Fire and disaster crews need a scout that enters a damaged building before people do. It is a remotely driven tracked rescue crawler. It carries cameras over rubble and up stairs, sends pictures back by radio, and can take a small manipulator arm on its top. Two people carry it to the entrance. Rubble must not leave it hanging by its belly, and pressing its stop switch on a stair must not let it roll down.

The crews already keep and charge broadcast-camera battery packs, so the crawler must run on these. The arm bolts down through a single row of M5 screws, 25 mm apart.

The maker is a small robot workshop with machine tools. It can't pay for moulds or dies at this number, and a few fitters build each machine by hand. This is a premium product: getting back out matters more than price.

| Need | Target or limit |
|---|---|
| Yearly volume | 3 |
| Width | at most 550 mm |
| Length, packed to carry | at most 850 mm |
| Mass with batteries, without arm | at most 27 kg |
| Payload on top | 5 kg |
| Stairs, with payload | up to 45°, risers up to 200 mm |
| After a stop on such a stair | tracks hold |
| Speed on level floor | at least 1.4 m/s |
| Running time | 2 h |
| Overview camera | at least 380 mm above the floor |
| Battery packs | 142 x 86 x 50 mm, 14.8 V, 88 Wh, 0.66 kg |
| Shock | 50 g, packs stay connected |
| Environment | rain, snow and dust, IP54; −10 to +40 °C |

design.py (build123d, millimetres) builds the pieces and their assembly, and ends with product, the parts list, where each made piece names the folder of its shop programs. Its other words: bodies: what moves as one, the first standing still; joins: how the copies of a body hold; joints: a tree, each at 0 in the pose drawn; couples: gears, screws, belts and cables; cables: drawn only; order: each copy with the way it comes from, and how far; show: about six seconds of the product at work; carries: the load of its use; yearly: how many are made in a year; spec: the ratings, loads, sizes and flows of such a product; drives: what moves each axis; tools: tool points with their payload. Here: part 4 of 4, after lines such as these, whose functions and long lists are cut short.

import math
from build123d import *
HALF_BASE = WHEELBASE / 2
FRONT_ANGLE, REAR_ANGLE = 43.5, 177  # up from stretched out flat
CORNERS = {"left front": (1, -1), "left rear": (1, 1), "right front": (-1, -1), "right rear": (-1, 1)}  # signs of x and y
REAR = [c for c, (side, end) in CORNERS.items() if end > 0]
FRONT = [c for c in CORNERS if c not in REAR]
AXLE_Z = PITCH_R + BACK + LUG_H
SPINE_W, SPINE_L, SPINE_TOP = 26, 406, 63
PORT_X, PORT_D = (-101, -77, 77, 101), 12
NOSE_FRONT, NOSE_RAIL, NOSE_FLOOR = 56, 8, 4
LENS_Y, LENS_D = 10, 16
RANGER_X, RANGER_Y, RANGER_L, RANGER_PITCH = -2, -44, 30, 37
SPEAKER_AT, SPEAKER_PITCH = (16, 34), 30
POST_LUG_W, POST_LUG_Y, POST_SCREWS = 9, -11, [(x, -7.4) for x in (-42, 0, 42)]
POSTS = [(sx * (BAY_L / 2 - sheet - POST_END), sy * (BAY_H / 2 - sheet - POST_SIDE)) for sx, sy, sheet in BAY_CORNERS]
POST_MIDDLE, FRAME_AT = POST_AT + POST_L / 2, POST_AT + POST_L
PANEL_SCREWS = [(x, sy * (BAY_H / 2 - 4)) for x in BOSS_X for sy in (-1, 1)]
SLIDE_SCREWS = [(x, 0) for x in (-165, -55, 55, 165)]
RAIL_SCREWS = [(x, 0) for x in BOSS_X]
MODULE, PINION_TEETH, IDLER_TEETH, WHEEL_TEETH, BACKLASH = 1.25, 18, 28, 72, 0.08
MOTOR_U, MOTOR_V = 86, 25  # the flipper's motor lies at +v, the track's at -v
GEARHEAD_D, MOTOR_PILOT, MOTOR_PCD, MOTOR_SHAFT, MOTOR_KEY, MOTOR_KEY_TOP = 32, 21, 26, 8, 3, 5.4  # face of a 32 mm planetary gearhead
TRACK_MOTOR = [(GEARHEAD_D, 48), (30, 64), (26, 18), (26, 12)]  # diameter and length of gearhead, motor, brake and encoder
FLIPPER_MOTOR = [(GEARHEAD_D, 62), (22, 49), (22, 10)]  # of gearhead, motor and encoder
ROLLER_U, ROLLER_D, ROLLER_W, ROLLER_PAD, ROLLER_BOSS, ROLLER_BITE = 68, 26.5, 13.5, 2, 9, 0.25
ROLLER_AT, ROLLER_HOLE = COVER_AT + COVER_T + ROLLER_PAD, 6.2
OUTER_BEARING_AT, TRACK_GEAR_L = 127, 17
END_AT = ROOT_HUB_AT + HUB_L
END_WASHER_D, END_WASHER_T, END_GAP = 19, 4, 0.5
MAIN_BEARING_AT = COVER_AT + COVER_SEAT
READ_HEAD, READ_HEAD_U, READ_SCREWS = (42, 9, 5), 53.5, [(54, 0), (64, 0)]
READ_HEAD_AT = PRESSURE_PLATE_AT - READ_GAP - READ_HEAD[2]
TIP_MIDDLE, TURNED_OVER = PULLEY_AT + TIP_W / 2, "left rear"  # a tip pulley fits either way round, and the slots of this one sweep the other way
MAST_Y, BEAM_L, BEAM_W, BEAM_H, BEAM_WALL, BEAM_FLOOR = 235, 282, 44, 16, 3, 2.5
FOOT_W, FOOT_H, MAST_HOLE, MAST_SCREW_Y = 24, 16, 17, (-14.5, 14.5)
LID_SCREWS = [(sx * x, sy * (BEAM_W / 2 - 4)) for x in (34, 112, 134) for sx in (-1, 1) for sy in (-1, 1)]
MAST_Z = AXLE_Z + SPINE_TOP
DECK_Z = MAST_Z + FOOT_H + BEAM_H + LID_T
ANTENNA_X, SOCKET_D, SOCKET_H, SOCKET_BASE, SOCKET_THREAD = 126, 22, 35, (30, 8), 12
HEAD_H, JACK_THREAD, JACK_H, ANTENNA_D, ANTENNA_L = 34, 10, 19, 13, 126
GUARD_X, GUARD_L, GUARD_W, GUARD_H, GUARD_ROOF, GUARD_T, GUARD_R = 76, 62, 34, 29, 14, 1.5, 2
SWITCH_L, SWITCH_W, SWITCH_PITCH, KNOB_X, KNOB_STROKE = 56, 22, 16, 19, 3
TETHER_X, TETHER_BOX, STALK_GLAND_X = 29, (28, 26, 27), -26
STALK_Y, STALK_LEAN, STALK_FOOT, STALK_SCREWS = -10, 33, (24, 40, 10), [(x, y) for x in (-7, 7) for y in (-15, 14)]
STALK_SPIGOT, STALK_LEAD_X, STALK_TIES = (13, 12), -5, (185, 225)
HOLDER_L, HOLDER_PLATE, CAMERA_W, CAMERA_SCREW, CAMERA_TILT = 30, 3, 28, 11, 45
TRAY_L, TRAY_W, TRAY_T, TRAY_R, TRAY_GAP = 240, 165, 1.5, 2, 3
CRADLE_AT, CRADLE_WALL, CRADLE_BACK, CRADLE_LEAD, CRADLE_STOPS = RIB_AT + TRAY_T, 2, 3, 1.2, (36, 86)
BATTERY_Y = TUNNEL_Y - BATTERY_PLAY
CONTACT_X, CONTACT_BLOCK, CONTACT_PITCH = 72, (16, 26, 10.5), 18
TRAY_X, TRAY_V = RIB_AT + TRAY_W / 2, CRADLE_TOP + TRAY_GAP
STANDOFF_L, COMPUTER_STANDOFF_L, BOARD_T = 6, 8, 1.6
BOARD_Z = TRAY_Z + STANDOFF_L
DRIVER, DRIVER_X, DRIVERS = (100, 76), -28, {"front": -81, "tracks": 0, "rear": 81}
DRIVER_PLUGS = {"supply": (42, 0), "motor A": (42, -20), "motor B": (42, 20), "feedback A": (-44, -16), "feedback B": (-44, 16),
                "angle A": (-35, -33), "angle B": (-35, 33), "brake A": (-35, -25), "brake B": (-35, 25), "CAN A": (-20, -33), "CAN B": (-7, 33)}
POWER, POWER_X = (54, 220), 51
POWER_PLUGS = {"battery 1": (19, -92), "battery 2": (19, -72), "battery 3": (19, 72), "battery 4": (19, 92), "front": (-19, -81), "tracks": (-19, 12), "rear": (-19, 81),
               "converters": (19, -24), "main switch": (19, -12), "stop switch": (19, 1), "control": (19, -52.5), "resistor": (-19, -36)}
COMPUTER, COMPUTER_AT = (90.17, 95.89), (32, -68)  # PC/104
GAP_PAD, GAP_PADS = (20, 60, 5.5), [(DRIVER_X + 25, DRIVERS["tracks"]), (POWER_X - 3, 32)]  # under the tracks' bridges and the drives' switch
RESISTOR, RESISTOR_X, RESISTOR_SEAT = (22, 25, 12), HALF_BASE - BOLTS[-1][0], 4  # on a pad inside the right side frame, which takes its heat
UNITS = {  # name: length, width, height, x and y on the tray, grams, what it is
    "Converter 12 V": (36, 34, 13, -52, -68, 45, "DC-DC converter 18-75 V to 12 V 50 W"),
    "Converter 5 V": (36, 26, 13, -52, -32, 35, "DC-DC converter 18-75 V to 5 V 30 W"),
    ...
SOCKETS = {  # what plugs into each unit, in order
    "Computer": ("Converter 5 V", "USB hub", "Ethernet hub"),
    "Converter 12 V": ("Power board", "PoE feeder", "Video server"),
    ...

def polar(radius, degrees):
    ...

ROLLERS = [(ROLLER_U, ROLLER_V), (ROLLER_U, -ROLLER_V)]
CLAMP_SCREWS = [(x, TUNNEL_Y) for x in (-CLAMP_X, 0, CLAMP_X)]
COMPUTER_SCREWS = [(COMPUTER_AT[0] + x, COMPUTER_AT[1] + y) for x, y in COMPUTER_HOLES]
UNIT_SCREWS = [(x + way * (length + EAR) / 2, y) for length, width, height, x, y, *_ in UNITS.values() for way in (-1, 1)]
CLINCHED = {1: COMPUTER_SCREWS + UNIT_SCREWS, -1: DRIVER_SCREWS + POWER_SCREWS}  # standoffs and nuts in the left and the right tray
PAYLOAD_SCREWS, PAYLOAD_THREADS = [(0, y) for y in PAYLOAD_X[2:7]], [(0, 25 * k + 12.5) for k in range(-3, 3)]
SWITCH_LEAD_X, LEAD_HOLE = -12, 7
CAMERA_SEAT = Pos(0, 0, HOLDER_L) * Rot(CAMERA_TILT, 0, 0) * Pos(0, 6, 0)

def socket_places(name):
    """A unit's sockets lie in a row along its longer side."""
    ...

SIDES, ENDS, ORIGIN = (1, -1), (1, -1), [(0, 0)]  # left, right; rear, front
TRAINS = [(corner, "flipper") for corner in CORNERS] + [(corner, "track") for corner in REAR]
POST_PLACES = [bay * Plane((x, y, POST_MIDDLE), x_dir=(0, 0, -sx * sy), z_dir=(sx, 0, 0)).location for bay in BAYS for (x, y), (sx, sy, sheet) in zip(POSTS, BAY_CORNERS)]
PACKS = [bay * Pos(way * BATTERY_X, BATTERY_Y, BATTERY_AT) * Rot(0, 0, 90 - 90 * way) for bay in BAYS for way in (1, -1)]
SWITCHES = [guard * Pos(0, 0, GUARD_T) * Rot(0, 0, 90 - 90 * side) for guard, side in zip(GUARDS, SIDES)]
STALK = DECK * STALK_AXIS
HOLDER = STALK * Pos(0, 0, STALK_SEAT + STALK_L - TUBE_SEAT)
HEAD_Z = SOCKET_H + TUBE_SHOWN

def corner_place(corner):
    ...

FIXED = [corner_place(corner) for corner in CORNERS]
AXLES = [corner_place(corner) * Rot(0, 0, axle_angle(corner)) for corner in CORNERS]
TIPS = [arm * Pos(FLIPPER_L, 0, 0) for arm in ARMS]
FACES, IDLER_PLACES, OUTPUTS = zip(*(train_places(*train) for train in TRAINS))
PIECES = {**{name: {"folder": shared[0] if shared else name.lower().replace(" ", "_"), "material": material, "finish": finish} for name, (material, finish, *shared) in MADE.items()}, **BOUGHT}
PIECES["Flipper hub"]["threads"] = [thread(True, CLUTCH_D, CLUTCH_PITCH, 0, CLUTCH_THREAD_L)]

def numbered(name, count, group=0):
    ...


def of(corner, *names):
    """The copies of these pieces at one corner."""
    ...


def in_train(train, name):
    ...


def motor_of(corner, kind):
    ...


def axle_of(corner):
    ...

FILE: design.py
def hinge(name, place, parent="hull", **more):
    """Tracks and pulleys turn about +x, which drives forward."""
    return {"name": name, "type": "hinge", "on": parent, "moves": name, "at": [round(v, 3) for v in place.position], "axis": [1, 0, 0], **more}


BODIES, JOINTS, COUPLES, JOINS, DRIVES = {"hull": ["Spine-1"]}, [], [], [], []
for index, (corner, (side, end)) in enumerate(CORNERS.items()):
    axle, flipper, tip, wheel = axle_of(corner), f"{corner} flipper", f"{corner} tip", f"{corner} support wheel"
    belt, driver = f"Main belt-{index // 2 + 1}", corner.replace("front", "rear")
    BODIES[axle] = of(corner, "Axle shaft", "Drum bearing inner", "Gear bearing inner", "Tail bearing inner", "Root bearing inner", "Drum sleeve", "Drum key", "Drum hub", "Drum", "Drum screw",
                      "Drum washer", "Drum end screw", "Gear key", "Track gear", "Axle spacer", "Bearing spacer", "Root sleeve", "Root key", "Root hub", "Root ring", "Root flange", "Flange screw",
                      "Ring screw", "Root disc", "Root screw", "Root washer", "Root end screw")
    BODIES[flipper] = of(corner, "Flipper hub", "Hub bearing inner", "Tail bearing outer", "Root bearing outer", "Root seal", "Back plate", "Outer lining", "Flipper gear", "Inner lining",
                         "Pressure plate", "Code ring", "Disc spring", "Ring nut", "Arm", "Arm screw", "Tip axle", "Tip clamp screw", "Tip bearing inner", "Tip sleeve", "Tip collar", "Flipper belt")
    BODIES[tip] = of(corner, "Tip pulley", "Tip bearing outer")
    BODIES[wheel] = of(corner, "Support wheel", "Wheel bearing outer", "Wheel ring")
    # A flipper has no stops, and may turn on past its range
    JOINTS += [hinge(axle, FIXED[index] * Pos(0, 0, OUTER_BEARING_AT)), hinge(flipper, FIXED[index] * Pos(0, 0, MAIN_BEARING_AT), axis=[end, 0, 0], range=[-180, 180]),  # a flipper rises with its angle
               hinge(tip, TIPS[index] * Pos(0, 0, TIP_MIDDLE), flipper), hinge(wheel, FIXED[index] * Pos(0, 0, MAIN_BEARING_AT))]
    for k, roller in enumerate(of(corner, "Roller")):
        BODIES[f"{corner} roller {k + 1}"] = [roller]
        JOINTS.append(hinge(f"{corner} roller {k + 1}", FIXED[index] * Pos(*ROLLERS[k], ROLLER_AT + ROLLER_W / 2)))
        COUPLES.append({"follows": f"{corner} roller {k + 1}", "drive": axle_of(driver), "between": [roller, *of(driver, "Drum")], "belt": belt})
    COUPLES.append({"follows": wheel, "drive": axle_of(driver), "between": of(corner, "Support wheel") + of(driver, "Drum"), "belt": belt})
    if corner in FRONT:
        COUPLES.append({"follows": axle, "drive": axle_of(driver), "between": of(corner, "Drum") + of(driver, "Drum"), "belt": belt})
    # The tip pulley also turns a little when its flipper swings
    COUPLES.append({"follows": tip, "drive": axle, "between": of(corner, "Tip pulley", "Root ring"), "belt": of(corner, "Flipper belt")[0]})
    for seat, parts in (("Stub tube", ("Drum bearing outer", "Gear bearing outer", "Drum seal")), ("Flipper hub", ("Hub bearing inner", "Tail bearing outer", "Root bearing outer", "Root seal")),
                        ("Gear cover", ("Hub seal", "Wheel bearing inner")), ("Support wheel", ("Wheel bearing outer",)), ("Tip pulley", ("Tip bearing outer",)), ("Gear housing", ("Idler pin",))):
        JOINS += [[part, *of(corner, seat), "press"] for part in of(corner, *parts)]
    JOINS += [[*of(corner, "Code ring", "Pressure plate"), "glue"], [*of(corner, "Snap ring", "Gear cover"), "snap"], [*of(corner, "Wheel ring", "Support wheel"), "snap"],
              [*of(corner, "Inner lining", "Pressure plate"), "glue"], [*of(corner, "Outer lining", "Back plate"), "glue"]]

# Track: 0.118 Nm at 9.4 A x 92 x 0.92 in the gearhead x 0.94 in the spur train = 9.4 Nm, and 16 Nm at the driver's 16 A; the gearhead gives 2.5 and 4.3 Nm.
#   On 45 degree stairs 31.0 kg ask 7.9 Nm, with friction 0.15 on the slides, and 9.1 with the arm. The brake holds 0.1 Nm x 92 = 9.2 Nm, against 7.9 with the arm.
#   Rated torque and top speed are not had together. The driver holds the motor to its 200 W, so 9.4 Nm last up to 176 rpm (1.17 m/s, the motor at 16,200 rpm);
#   at 240 rpm (1.6 m/s, the motor at 22,080 rpm) 6.8 Nm are left at most, and a level floor asks 1.7. The gearhead's ratings are assumed
#   The gearhead bears 12 Nm for a short time. The clutch slips at 9 of them (34 Nm at the arm), and the driver's 1.6 A give 9.8 at most;
#   a blow on the arm reaches 12 only if the linings' friction has risen by half.
RATINGS = {"track": {"rated": 9.4, "peak": 16, "speed": 1440, "brake": True}, "flipper": {"rated": 30, "peak": 34, "speed": 42}}
for index, train in enumerate(TRAINS):
    corner, kind = train
    joint = f"{corner} flipper" if kind == "flipper" else axle_of(corner)
    case, output = motor_of(*train)
    pinion, idler, needles = (in_train(train, name) for name in ("Pinion", "Idler", "Needle bearing"))
    way = CORNERS[corner][1] if kind == "flipper" else 1
    BODIES[f"{joint} idler"], BODIES[f"{joint} pinion"] = [idler, needles], [pinion, output, in_train(train, "Pinion washer"), in_train(train, "Pinion screw")]
    JOINTS += [hinge(f"{joint} idler", IDLER_PLACES[index], axis=[way, 0, 0]), hinge(f"{joint} pinion", OUTPUTS[index], axis=[way, 0, 0])]
    COUPLES += [{"follows": f"{joint} idler", "drive": joint, "ratio": -WHEEL_TEETH / IDLER_TEETH, "between": [idler, *of(corner, f"{kind.title()} gear")]},
                {"follows": f"{joint} pinion", "drive": f"{joint} idler", "ratio": -IDLER_TEETH / PINION_TEETH, "between": [pinion, idler]}]
    JOINS.append([needles, idler, "press"])
    if kind == "flipper":
        BODIES[f"{joint} pinion"] += of(corner, "Pinion bearing inner")
        JOINS.append([*of(corner, "Pinion bearing inner"), pinion, "press"])
    DRIVES.append({"joint": joint, "by": [case, output], **RATINGS[kind]})

for k, name in enumerate(("main switch", "stop switch")):
    BODIES[name] = [f"Switch knob-{k + 1}"]
    JOINTS.append({"name": name, "type": "slide", "on": "hull", "moves": name, "at": [round(v, 3) for v in (SWITCHES[k] * Pos(KNOB_X, 0, 8)).position], "axis": [0, 0, -1], "range": [0, KNOB_STROKE],
                   "holds_by": [f"Switch knob-{k + 1}", f"Switch-{k + 1}"]})

WALLS = [f"Bay {half}-{k}" for k in (1, 2) for half in ("shell", "floor")]
JOINS += [[*WALLS[k:k + 2], "weld"] for k in (0, 2)]  # TIG butt welds, dressed flush outside
JOINS += [[copy, wall, "press"] for deck, wall in enumerate(WALLS) for copy in numbered("Clinch nut", len(SLIDE_SCREWS), deck)]
COMPUTER_STANDOFFS, UNIT_NUTS, STANDOFFS = numbered("Computer standoff", len(COMPUTER_SCREWS)), numbered("Unit nut", len(UNIT_SCREWS)), numbered("Standoff", len(CLINCHED[-1]))
JOINS += [[copy, "Computer tray-1", "press"] for copy in COMPUTER_STANDOFFS + UNIT_NUTS] + [[copy, "Drive tray-1", "press"] for copy in STANDOFFS]
JOINS += [[copy, "Drive tray-1", "glue"] for copy in numbered("Gap pad", len(GAP_PADS))]
JOINS += [[f"Antenna tube-{k}", f"Antenna {end}-{k}", "glue"] for k in (1, 2) for end in ("socket", "head")]
JOINS += [["Stalk rod-1", other, "glue"] for other in ("Stalk foot-1", "Stalk sleeve-1", "Camera holder-1")] + [["Stalk sleeve-1", "Stalk foot-1", "glue"]]
JOINS += [[copy, "Stalk rod-1", "tie"] for copy in numbered("Cable tie", len(STALK_TIES))]
for k in range(len(SIDES)):
    JOINS += [[copy, f"Cradle-{k + 1}", "press"] for copy in numbered("Clamp insert", len(CLAMP_SCREWS), k)] + [[copy, f"Battery clamp-{k + 1}", "glue"] for copy in numbered("Battery buffer", 2, k)]
JOINS += [[loop, pack, "glue"] for loop, pack in zip(numbered("Pull loop", len(PACKS)), numbered("Battery", len(PACKS)))]


# ---------------------------------------------------------------- Order of assembly
def put(parts, way=None, travel=40, **more):
    return {"put": parts, **({"from": [round(v, 5) for v in way], "travel": travel} if way else {}), **more}


def group(name, way, travel, *steps):
    return [{"group": name, "steps": list(steps)}, put([f"@{name}"], way, travel)]


def pointing(place, direction=(0, 0, 1)):
    return tuple((place * Pos(direction)).position - place.position)


UP, DOWN = (0, 0, 1), (0, 0, -1)


def corner_steps(corner):
    """A corner drive is built on the bench, and slides into the side frame with its drum."""
    side, end = CORNERS[corner]
    out, inward, keyward = (side, 0, 0), (-side, 0, 0), pointing(AXLES[list(CORNERS).index(corner)], (1, 0, 0))
    from_out = lambda *names, travel=60: put(of(corner, *names), out, travel)
    from_in = lambda *names, travel=60: put(of(corner, *names), inward, travel)
    trains = [train for train in TRAINS if train[0] == corner]
    on_motor = lambda train, *names: [put([in_train(train, name)], out, 60) for name in names]
    steps = [put(of(corner, "Gear housing")), from_in("Stub tube"), from_out("Stub screw"), *[put(motor_of(*train), inward, 60) for train in trains],
             *([from_in("Blanking plate")] if corner in FRONT else []), from_out("Motor screw"), from_out("Idler pin"),
             *[step for train in trains[1:] for step in on_motor(train, "Pinion", "Pinion washer", "Pinion screw")],
             *group(f"{corner} shaft", out, 160, put(of(corner, "Axle shaft")), from_out("Gear bearing inner", "Gear bearing outer", travel=130),
                    *([put(of(corner, "Gear key"), keyward, 20)] if corner in REAR else []), from_out("Track gear", "Axle spacer", travel=130)),
             from_in("Drum bearing inner", "Drum bearing outer"), from_in("Drum seal"), from_in("Drum sleeve"), put(of(corner, "Drum key"), keyward, 20),
             *group(f"{corner} drum", inward, 120, put(of(corner, "Drum")), from_out("Drum hub", travel=100), from_in("Drum screw")), from_in("Drum washer"), from_in("Drum end screw"),
             from_out("Read head", travel=100), from_out("Read head screw", travel=100)]
    for train in trains:
        steps += group(f"{corner} {train[1]} idler", out, 60, put([in_train(train, "Idler")]), put([in_train(train, "Needle bearing")], out, 20))
    steps += [*([from_out("Idler spacer")] if corner in REAR else []),
              *group(f"{corner} pinion", out, 60, put([in_train(trains[0], "Pinion")]), from_out("Pinion bearing inner", "Pinion bearing outer", travel=20)),
              *on_motor(trains[0], "Pinion washer", "Pinion screw"),
              *group(f"{corner} cover", out, 110, put(of(corner, "Gear cover")), from_out("Hub bearing inner", "Hub bearing outer"), from_out("Hub seal"), from_out("Flipper hub"),
                     *[from_in(name) for name in ("Back plate", "Outer lining", "Flipper gear", "Inner lining", "Pressure plate", "Code ring", "Disc spring", "Ring nut")],
                     from_in("Tail bearing inner", "Tail bearing outer")),
              from_out("Cover screw"), from_out("Bearing spacer", travel=100), from_out("Root bearing inner", "Root bearing outer"), from_out("Root seal"), from_out("Root sleeve"),
              *group(f"{corner} jack", (0, -end, 0), 30, put(of(corner, "Jack screw")), put(of(corner, "Jack nut"), (0, end, 0), 30))]
    return [from_out("Motor port seal"), *group(corner, out, 200, *steps), from_out("Housing bolt")]


def flipper_steps(corner):
    side, end = CORNERS[corner]
    out, inward, keyward = (side, 0, 0), (-side, 0, 0), pointing(AXLES[list(CORNERS).index(corner)], (1, 0, 0))
    from_out = lambda *names, travel=70: put(of(corner, *names), out, travel)
    from_in = lambda *names: put(of(corner, *names), inward, 30)
    inner, outer = of(corner, "Tip bearing inner"), of(corner, "Tip bearing outer")
    return [*group(f"{corner} support wheel", out, 70, put(of(corner, "Support wheel")), from_out("Wheel bearing inner", "Wheel bearing outer"), from_out("Wheel ring")), from_out("Snap ring"),
            from_out("Roller"), from_out("Roller bush"), from_out("Roller screw"),
            from_out("Arm"), from_out("Arm screw"),
            put(of(corner, "Root key"), keyward, 20), from_out("Root hub"), *group(f"{corner} root ring", out, 50, put(of(corner, "Root ring")), from_in("Root flange"), from_in("Flange screw")),
            from_out("Ring screw"),
            *group(f"{corner} tip", out, 50, put(of(corner, "Tip pulley")), put([inner[0], outer[0]], inward, 30), from_out("Tip sleeve"), put([inner[1], outer[1]], out, 30),
                   from_out("Tip axle"), from_in("Tip collar"), put(of(corner, "Flipper belt"), in_place="wound")),  # the endless belt is looped over the pulley
            from_out("Tip clamp screw"), from_out("Root disc"), from_out("Root screw"), from_out("Root washer"), from_out("Root end screw")]


def nose_steps(k):
    end, sensors = ENDS[k], ["Ground sensor-1"] if k == 0 else ["Ground sensor-2", "Speaker-1"]
    return [*group(f"nose {k + 1}", (0, end, 0), 50, put([f"Nose-{k + 1}"]), put([f"Nose camera-{k + 1}"], (0, end, 0)), put(sensors, (end, 0, 0)), put(numbered("Sensor screw", 6)[2 * k:2 + 4 * k], (end, 0, 0))),
            put([f"Nose screw-{2 * k + 1}"], UP), put([f"Nose screw-{2 * k + 2}"], DOWN)]


def bay_steps(k):
    """The posts are screwed into the wall on a flat plate, so that their ends lie in two planes."""
    out, nuts, posts = (SIDES[k], 0, 0), len(SLIDE_SCREWS), range(k * len(POSTS), (k + 1) * len(POSTS))
    decks = ((2 * k, UP, DOWN), (2 * k + 1, DOWN, UP))
    resistor = [put(["Brake resistor-1"], (1, 0, 0)), put(numbered("Resistor screw", 2), (1, 0, 0))] if SIDES[k] < 0 else []
    both = lambda part, deck: numbered(f"Slide {part}", nuts, deck) + numbered(f"Rail {part}", len(RAIL_SCREWS), deck)
    return [put([f"Bay gasket-{2 * k + 1}"], out, 130),
            *group(f"bay {k + 1}", out, 130, put([WALLS[2 * k]]), put([WALLS[2 * k + 1]], DOWN), *[put(numbered("Clinch nut", nuts, deck), inside, 10) for deck, outside, inside in decks],
                   put(numbered("Post", len(POSTS), k), out, 130), *[put(numbered("Post screw", len(POST_SCREWS), post), pointing(POST_PLACES[post])) for post in posts]),
            *group(f"frame {k + 1}", out, 40, put([f"Side frame-{k + 1}"]), put([f"Bay gasket-{2 * k + 2}"], (-SIDES[k], 0, 0)), *resistor),
            put(numbered("Frame screw", len(POSTS), k), out, 190),
            *[put(parts, outside) for deck, outside, inside in decks for parts in ([f"Slide plate-{deck + 1}", f"Slide rail-{deck + 1}"], both("bush", deck), both("screw", deck))]]


def cradle_steps(k):
    """Cradle and tray are a drawer. Its leads are plugged while it stands outside the door, and it comes out again with them plugged."""
    out, inward, split_at = (SIDES[k], 0, 0), (-SIDES[k], 0, 0), len(COMPUTER_SCREWS)
    board_screws = numbered("Board screw", len(COMPUTER_STANDOFFS + STANDOFFS))
    if k == 0:
        tray_steps = [put(["Computer tray-1"]), put(COMPUTER_STANDOFFS + UNIT_NUTS, DOWN)]
        loading = [put(["Computer-1", *(f"{name}-1" for name in UNITS)], UP), put(board_screws[:split_at] + numbered("Unit screw", len(UNIT_SCREWS)), UP)]
    else:
        tray_steps = [put(["Drive tray-1"]), put(STANDOFFS, DOWN), put(numbered("Gap pad", len(GAP_PADS)), UP)]
        loading = [put([*numbered("Driver board", len(DRIVERS)), "Power board-1"], UP), put(board_screws[split_at:], UP)]
    packs = [step for pack, loop in zip(numbered("Battery", 2, k), numbered("Pull loop", 2, k)) for step in group(pack.lower(), out, 170, put([pack]), put([loop], out))]
    return [*group(f"cradle {k + 1}", out, 190, put([f"Cradle-{k + 1}"]), put(numbered("Clamp insert", len(CLAMP_SCREWS), k), out), put(numbered("Contact block", 2, k), out, 180),
                   put(numbered("Contact screw", 4, k), inward), *group(f"tray {k + 1}", UP, 30, *tray_steps), put(numbered("Tray screw", 4, k), UP), *loading),
            put(numbered("Tray bolt", 4, k) + numbered("Cradle screw", 4, k), out, 190), *packs,
            *group(f"clamp {k + 1}", out, 40, put([f"Battery clamp-{k + 1}"]), put(numbered("Battery buffer", 2, k), inward)), put(numbered("Clamp screw", len(CLAMP_SCREWS), k), out),
            put([f"Panel gasket-{k + 1}"], out), put([f"Side panel-{k + 1}"], out), put(numbered("Panel screw", len(PANEL_SCREWS), k), out)]


def mast_steps():
    along, seat = pointing(STALK), pointing(HOLDER * CAMERA_SEAT)
    both = lambda name: numbered(name, 2)
    return [put(["Lead liner-1"], UP), put(["Mast beam-1"], UP), put(both("Mast screw"), UP, 50),
            *group("mast", UP, 30, put(["Mast lid-1"]), put([*both("Antenna socket"), "Stalk gland-1", "Tether socket-1", "Stalk foot-1", *both("Switch guard")], UP), put([*both("Socket nut"), "Gland nut-1"], DOWN),
                   *[put([f"Switch-{k}", f"Switch knob-{k}"], (0, -1, 0)) for k in (1, 2)], put(numbered("Deck screw", 6) + numbered("Stalk screw", len(STALK_SCREWS)), DOWN),
                   *[put(both(name), UP) for name in ("Antenna tube", "Antenna head", "Antenna jack", "Antenna")]),
            put(numbered("Lid screw", len(LID_SCREWS)), UP), put(["Stalk rod-1"], along), put(["Stalk sleeve-1"], along, 280),
            *group("stalk camera", along, 40, put(["Camera holder-1"]), put(["Stalk camera-1"], seat), put(both("Camera screw"), tuple(-v for v in seat), 12)),
            put(numbered("Cable tie", len(STALK_TIES)), in_place="tied")]


# The leads of the noses and the mast are threaded, and the glands tightened, while the spine is bare. Each ends in a plug in its nose or in the mast's trough.
ORDER = [put(["Spine-1"]), put(numbered("Port plug", len(PORT_X)), UP), put(["Hull vent-1"], (0, -1, 0)), *[put([f"Spine gland-{k}"], (0, end, 0)) for k, end in enumerate(ENDS, 1)],
         *nose_steps(0), *nose_steps(1), *bay_steps(0), *bay_steps(1), *[step for corner in CORNERS for step in corner_steps(corner)],
         *[put([f"Main belt-{k}"], (side, 0, 0), 240) for k, side in enumerate(SIDES, 1)], *cradle_steps(0), *cradle_steps(1),
         *[step for corner in CORNERS for step in flipper_steps(corner)], *mast_steps(),
         put(["Payload foot-1"], UP), put(numbered("Payload screw", len(PAYLOAD_SCREWS)), UP)]


BEND = 3.1  # radius, in diameters
BOARD_V, UNIT_V, LANE_V = BOARD_Z + BOARD_T - AXLE_Z, TRAY_V + TRAY_T, 43  # heights above the axles
LOOP_X, LOOP_Y, LOOP_BOTTOM = 95, (159, 128), -47  # the spare length that lets a drawer out
TROUGH_V, DECK_V = SPINE_TOP + FOOT_H + BEAM_FLOOR + 2, DECK_Z - AXLE_Z


def lead(diameter, finish, *corners):
    """A cable in the hull through corners (x, y, height above the axles), each of which is rounded."""
    points = [Vector(x, y, AXLE_Z + v) for x, y, v in corners]
    ways = [(b - a).normalized() for a, b in zip(points, points[1:])]
    through = [(points[0], ways[0])]
    for corner, before, after in zip(points[1:], ways, ways[1:]):
        reach = BEND * diameter * math.tan(math.radians(before.get_angle(after)) / 2)
        through += [(corner - before * reach, before), (corner + after * reach, after)]
    through.append((points[-1], ways[-1]))
    return {"d": diameter, "finish": f"{finish} rubber", "through": [["hull", [round(v, 2) for v in point], [round(v, 4) for v in way]] for point, way in through]}


def driver_plug(board, name):
    return DRIVER_X - TRAY_X + DRIVER_PLUGS[name][0], DRIVERS[board] + DRIVER_PLUGS[name][1], BOARD_V


def power_plug(name):
    return POWER_X - TRAY_X + POWER_PLUGS[name][0], POWER_PLUGS[name][1], BOARD_V


def socket(name, other):
    """The socket in a unit that takes the lead from the other."""
    k = SOCKETS[name].index(other)
    if name == "Computer":
        return TRAY_X + COMPUTER_AT[0] + 20 * (k - 1), COMPUTER_AT[1] + COMPUTER[1] / 2 - 9, TRAY_V + COMPUTER_STANDOFF_L + BOARD_T + 11
    (height, x, y), (dx, dy) = UNITS[name][2:5], socket_places(name)[k]
    return TRAY_X + x + dx, y + dy, UNIT_V + height - 1


def into(plug, lane=LANE_V):
    """The last two corners of a cable that comes down into a plug."""
    return (*plug[:2], lane), plug


def jumper(diameter, finish, start, end, lane=LANE_V, *by):
    return lead(diameter, finish, *into(start, lane)[::-1], *[(*point, lane)[:3] for point in by], *into(end, lane))


def supply_pair(diameter, start, end, lane, *by):
    """A red and a black wire side by side."""
    way = (Vector(end[:2]) - Vector(start[:2])).normalized()
    shifted = lambda point, k: (point[0] - k * way.Y, point[1] + k * way.X, *point[2:])
    return [jumper(diameter, finish, shifted(start, k), shifted(end, k), lane, *[shifted(point, k) for point in by]) for finish, k in (("red", -0.55 * diameter), ("black", 0.55 * diameter))]


def hanging_loop(y, half_width=10):
    """Spare length between the drawers, in the spine's middle window; from right to left."""
    return (-half_width, y), (-half_width, y, LOOP_BOTTOM), (half_width, y, LOOP_BOTTOM), (half_width, y)


def service_loop(x, end, v, plug, lane, out=LOOP_Y[0]):
    """From the spine to a plug on the drive tray, by a U at height v beside the trays that unrolls as the drawer comes out."""
    back = end * LOOP_Y[1]
    return (x, end * out, v), (LOOP_X, end * out, v), (LOOP_X, back, v), (max(plug[0], -110), back, lane), *into(plug, lane)


MOTOR_LEADS = {  # diameter, finish, plug, where it leaves the motor's end (toward the robot's end, away from the axles' height), height of its loop, lane
    "track": [(5, "orange", "motor", (7, 0), 3, 44), (3.5, "grey", "feedback", (0, 6), 13, 44), (2, "yellow", "brake", (-4, 0), 20.5, 41)],
    "flipper": [(4, "orange", "motor", (5, 0), 8.5, 39), (3.5, "grey", "feedback", (0, 5.5), 17, 38)],
}


def driver_of(corner, kind):
    side, end = CORNERS[corner]
    return "tracks" if kind == "track" else corner.split()[1], "AB"[(side < 0) == (end > 0)]


def motor_leads(corner, kind):
    (side, end), (board, channel), face = CORNERS[corner], driver_of(corner, kind), FACES[TRAINS.index((corner, kind))].position
    rear, up = face.X - side * sum(length for diameter, length in (FLIPPER_MOTOR if kind == "flipper" else TRACK_MOTOR)), math.copysign(1, face.Z - AXLE_Z)
    leads = []
    for diameter, finish, plug, (along, off), height, lane in MOTOR_LEADS[kind]:
        x, y, v = rear - side * (BEND * diameter + 0.5), face.Y + end * along, up * (MOTOR_V + off)
        leads.append(lead(diameter, finish, (rear, y, v), (x, y, v), *service_loop(x, end, up * height, driver_plug(board, f"{plug} {channel}"), lane)))
    return leads

def angle_lead(corner):
    """From the read head over the pad, and along the flipper's gearhead into the bay."""
    (board, channel), place = driver_of(corner, "flipper"), corner_place(corner)
    u, way, over = READ_HEAD_U + READ_HEAD[0] / 2 - 3, (MOTOR_U, MOTOR_V - GEARHEAD_D / 2 - 1), READ_HEAD_AT + 11
    points = [(place * Pos(point)).position for point in ((u, 0, READ_HEAD_AT + READ_HEAD[2]), (u, 0, over), (*way, over), (*way, 31))]
    corners = [(point.X, point.Y, point.Z - AXLE_Z) for point in points]
    x, y, v = corners[-1]
    return lead(1.5, "blue", *corners, *service_loop(x, CORNERS[corner][1], math.copysign(23, v), driver_plug(board, f"angle {channel}"), 36))


def battery_leads(side, end):
    """Those of the left packs cross to the other drawer, by a loop in the spine's window."""
    plug, leads = power_plug(f"battery {(1 if side > 0 else 2) if end < 0 else (4 if side > 0 else 3)}"), []
    for finish, off in (("red", -2), ("black", 2)):
        x, y, lane = side * 7 + off * (side > 0), end * (CONTACT_X + off), 38 + 6 * (side > 0)
        loop = [(x, y, LOOP_BOTTOM), (x, end * 118, LOOP_BOTTOM), (x, end * 118, lane), (x, end * 54, lane)] if side > 0 else [(x, y, lane)]
        leads.append(lead(3.5, finish, (side * (CRADLE_AT + CRADLE_BACK), y, BATTERY_Y), (x, y, BATTERY_Y), *loop, *into((plug[0], plug[1] + end * off, plug[2]), lane)))
    return leads


def to_gland(plug, end, hole):
    """From a plug by a service loop to one of the eight holes in a gland, and out to the far side of it."""
    (x, v), out = polar(4.5, 45 * hole), 152
    if plug[0] < 0:
        loop = service_loop(x, end, 28 + 4 * (hole - 6), plug, 46, out)[::-1]
    else:
        height, rise, back, lane = 3.2 * hole - 43, 30 + 6 * hole, end * 124, 46
        loop = *into(plug, lane)[::-1], (rise, back, lane), (rise, back, height), (-LOOP_X, back, height), (-LOOP_X, end * out, height), (x, end * out, height)
    return *loop, (x, end * out, v), (x, end * (SPINE_L / 2 + 32), v)


def mast_lead(diameter, finish, plug, hole, *top):
    *inside, (x, y, v) = to_gland(plug, 1, hole)
    return lead(diameter, finish, *inside, (x, MAST_Y - v, v), (x, MAST_Y - v, TROUGH_V), *top)


def up_to(x, y, v):
    """From the beam's trough up through the lid, past the gland's nut and the screws."""
    return (math.copysign(18, x), MAST_Y + y, TROUGH_V), (x - math.copysign(18, x), MAST_Y + y, TROUGH_V), (x, MAST_Y, TROUGH_V), (x, MAST_Y, v)


def beside_stalk(x, y, along):
    point = (STALK * Pos(x, y, along)).position
    return point.X, point.Y, point.Z - AXLE_Z


def nose_leads(end):
    camera_y, sensor_y = end * (HALF_BASE + NOSE_FRONT - 30), end * (HALF_BASE + RANGER_X)
    which = "front" if end < 0 else "rear"
    routes = [(socket("Video server", f"{which} camera"), 0, [(0, camera_y - end * 16, LENS_Y), (0, camera_y, LENS_Y)]),
              (socket("USB hub", f"{which} sensor"), 5, [(end * -3, sensor_y, RANGER_Y + 20), (end * -3, sensor_y, RANGER_Y + 6.5)])]
    if end < 0:
        speaker_y = end * (HALF_BASE + SPEAKER_AT[0])
        routes.append((socket("Video server", "Speaker"), 2, [(0, speaker_y, SPEAKER_AT[1] - 24), (0, speaker_y, SPEAKER_AT[1] - 10)]))
    return [lead(3, "black", *to_gland(plug, end, hole), *last) for plug, hole, last in routes]


RESISTOR_END = (RESISTOR[2] - RESISTOR_SEAT - FRAME_AT, RESISTOR_X + 7)  # x, and how far ahead of the middle
JACK_V = DECK_V + HEAD_Z + HEAD_H - 10
STALK_CAMERA = (HOLDER * CAMERA_SEAT * Pos(-CAMERA_SCREW, -8, 0)).position

# Supply rails
#   Bus, 29.6 V (33.6 full), 350 Wh, 26 A and 40 A peak: two strings of two packs; contact blocks, red and black wires, power board, a 30 A 58 V fuse and an ideal diode for each string.
#     So no string charges the other, however unequal they are. The drivers read both strings' volts, and while these differ they keep to one string's 16 A and 24 A peak.
#     The packs are charged outside the robot.
#   Logic, 29.6 V, 5 A: from the bus through a transistor that the main switch (left) works. It feeds the converters, and the drivers' controllers, encoders and read heads.
#   Drives, 29.6 V, 24 A and 38 A peak: from the bus through six transistors that rise in 23 ms; red and black wires to the three driver boards.
#     The packs take no braking current: above 35 V a chopper puts up to 265 W into the brake resistor, and above 37 V the drivers ease their braking.
#   Run, 29.6 V, 1 A: the drivers' gate supply and the brakes; in the green leads, with the logic supply, the strings' volts and CAN.
#   12 V 4 A and 5 V 6 A: the converters. Red and black wires: 12 V feeds video server and PoE feeder; 5 V the computer and Ethernet hub.
# Stop
#   The latching stop (right switch) has two poles: one turns off the drives' rail, the other breaks the run rail, which stops the bridges and applies the brakes.
#   Each driver measures both rails, and won't start again unless it saw both fall. A loaded flipper sinks until the hull stands on its main tracks.
# Loads
#   Track motors (9.4 A, 16 peak) and their brakes (0.1 A, yellow leads): "tracks" driver. Flipper motors (1.3 A, 1.6 peak) and read heads (blue leads): "front" and "rear" drivers.
#   Orange leads carry the phases; grey ones Hall sensors, encoder and thermistor. The drivers share a CAN bus with the computer's converter, and stop if it falls silent.
#   The power board ends the bus. There are no fans: the hull is sealed. The motors' heat leaves through their faces into the aluminium housings,
#   that of the boards and units through the trays into the spine and side frames, and the brake resistor's into the right side frame.
#   All other leads have several cores, with the unit's supply and its return. Cameras and speaker hang on the video server, ground sensors and inertial unit
#   on the USB hub, the antennas on the wireless unit, and the tether socket on the Ethernet hub.
# The plugs are left out
CABLES = [
    *[cable for train in TRAINS for cable in motor_leads(*train)],
    *[angle_lead(corner) for corner in CORNERS],
    *[cable for side, end in CORNERS.values() for cable in battery_leads(side, end)],
    *[wire for board in DRIVERS for wire in supply_pair(3.5 if board == "tracks" else 3, power_plug(board), driver_plug(board, "supply"), 37)],
    lead(3, "black", *service_loop(RESISTOR_END[0], -1, 0, power_plug("resistor"), 41, RESISTOR_END[1])),
    jumper(3, "green", power_plug("control"), driver_plug("front", "CAN A"), 34),
    jumper(3, "green", driver_plug("front", "CAN B"), driver_plug("tracks", "CAN A"), 34),
    jumper(3, "green", driver_plug("tracks", "CAN B"), driver_plug("rear", "CAN A"), 34),
    jumper(3, "green", driver_plug("rear", "CAN B"), socket("CAN converter", "Driver board"), 47, (-35, 30), *hanging_loop(30)),
    *[wire for name, y in (("Converter 12 V", -32), ("Converter 5 V", -22)) for wire in supply_pair(2, power_plug("converters"), socket(name, "Power board"), 44, *hanging_loop(y), (28, y))],
    *[wire for name in ("Converter 12 V", "Converter 5 V") for load in SOCKETS[name][1:] for wire in supply_pair(2, socket(name, load), socket(load, name), 47)],
    *[jumper(diameter, finish, socket(a, b), socket(b, a), lane) for diameter, finish, lane, a, others in (
        (3, "grey", 43.5, "USB hub", ("Computer", "Inertial unit", "CAN converter")),
        (3.5, "blue", 45.5, "Ethernet hub", ("Computer", "Video server", "PoE feeder")), (3.5, "blue", 45.5, "PoE feeder", ("Wireless unit",))) for b in others],
    *nose_leads(1), *nose_leads(-1),
    *[mast_lead(2.5, "black", socket("Wireless unit", f"{name} antenna"), hole, *up_to(side * ANTENNA_X, -10, JACK_V)) for name, side, hole in (("left", 1, 1), ("right", -1, 3))],
    *[mast_lead(3, "red", power_plug(f"{name} switch"), hole, *up_to(side * (GUARD_X + SWITCH_LEAD_X), 8, DECK_V + GUARD_T)) for name, side, hole in (("main", 1, 6), ("stop", -1, 7))],
    mast_lead(3, "blue", socket("Ethernet hub", "Tether socket"), 4, (TETHER_X, MAST_Y, TROUGH_V), (TETHER_X, MAST_Y, DECK_V)),
    mast_lead(3, "black", socket("Video server", "Stalk camera"), 2, (STALK_GLAND_X, MAST_Y, TROUGH_V), (STALK_GLAND_X, MAST_Y, DECK_V + 26), beside_stalk(-12.5, 0, 70),
              beside_stalk(-11.8, 0, 108), beside_stalk(STALK_LEAD_X, 0, 172), beside_stalk(STALK_LEAD_X, 0, 235), beside_stalk(-11, -4, 280), (STALK_CAMERA.X, STALK_CAMERA.Y, STALK_CAMERA.Z - AXLE_Z)),
]

FRONT_FLIPPERS, REAR_FLIPPERS = ([f"{corner} flipper" for corner in pair] for pair in (FRONT, REAR))


def pose(front, rear, left, right):
    """Flippers in degrees above flat, tracks in degrees of the drums."""
    return {**dict.fromkeys(FRONT_FLIPPERS, front - FRONT_ANGLE), **dict.fromkeys(REAR_FLIPPERS, rear - REAR_ANGLE), "left track": left, "right track": right}


product = {
    "name": "Tracked rescue crawler",
    "yearly": 3,
    "pieces": PIECES,
    "bodies": BODIES,
    "joins": JOINS,
    "joints": JOINTS,
    "couples": COUPLES,
    "drives": DRIVES,
    "tools": [{"on": "Payload foot-1", "at": [0, 0, MAST_Z + FOOT_H], "payload_kg": 5}],
    "carries": [{"on": ["Payload foot-1"], "newtons": 50}],
    "cables": CABLES,
    "order": ORDER,
    "show": [{"move": pose(FRONT_ANGLE, 90, 360, 360), "seconds": 1.5}, {"move": pose(5, 5, 720, 720), "seconds": 1.5}, {"move": pose(90, 90, 1080, 360), "seconds": 1.5},
             {"move": pose(FRONT_ANGLE, REAR_ANGLE, 1440, 720), "seconds": 1.5}],
    "spec": {"grams": 27000, "size": [2 * (END_AT + END_WASHER_T), None, None], "volts": 29.6, "run_hours": 2, "ip": 54,
             "loads": [{"joint": "left front flipper", "newton_metres": RATINGS["flipper"]["rated"]}, {"joint": "left track", "newton_metres": RATINGS["track"]["rated"]}]},
}
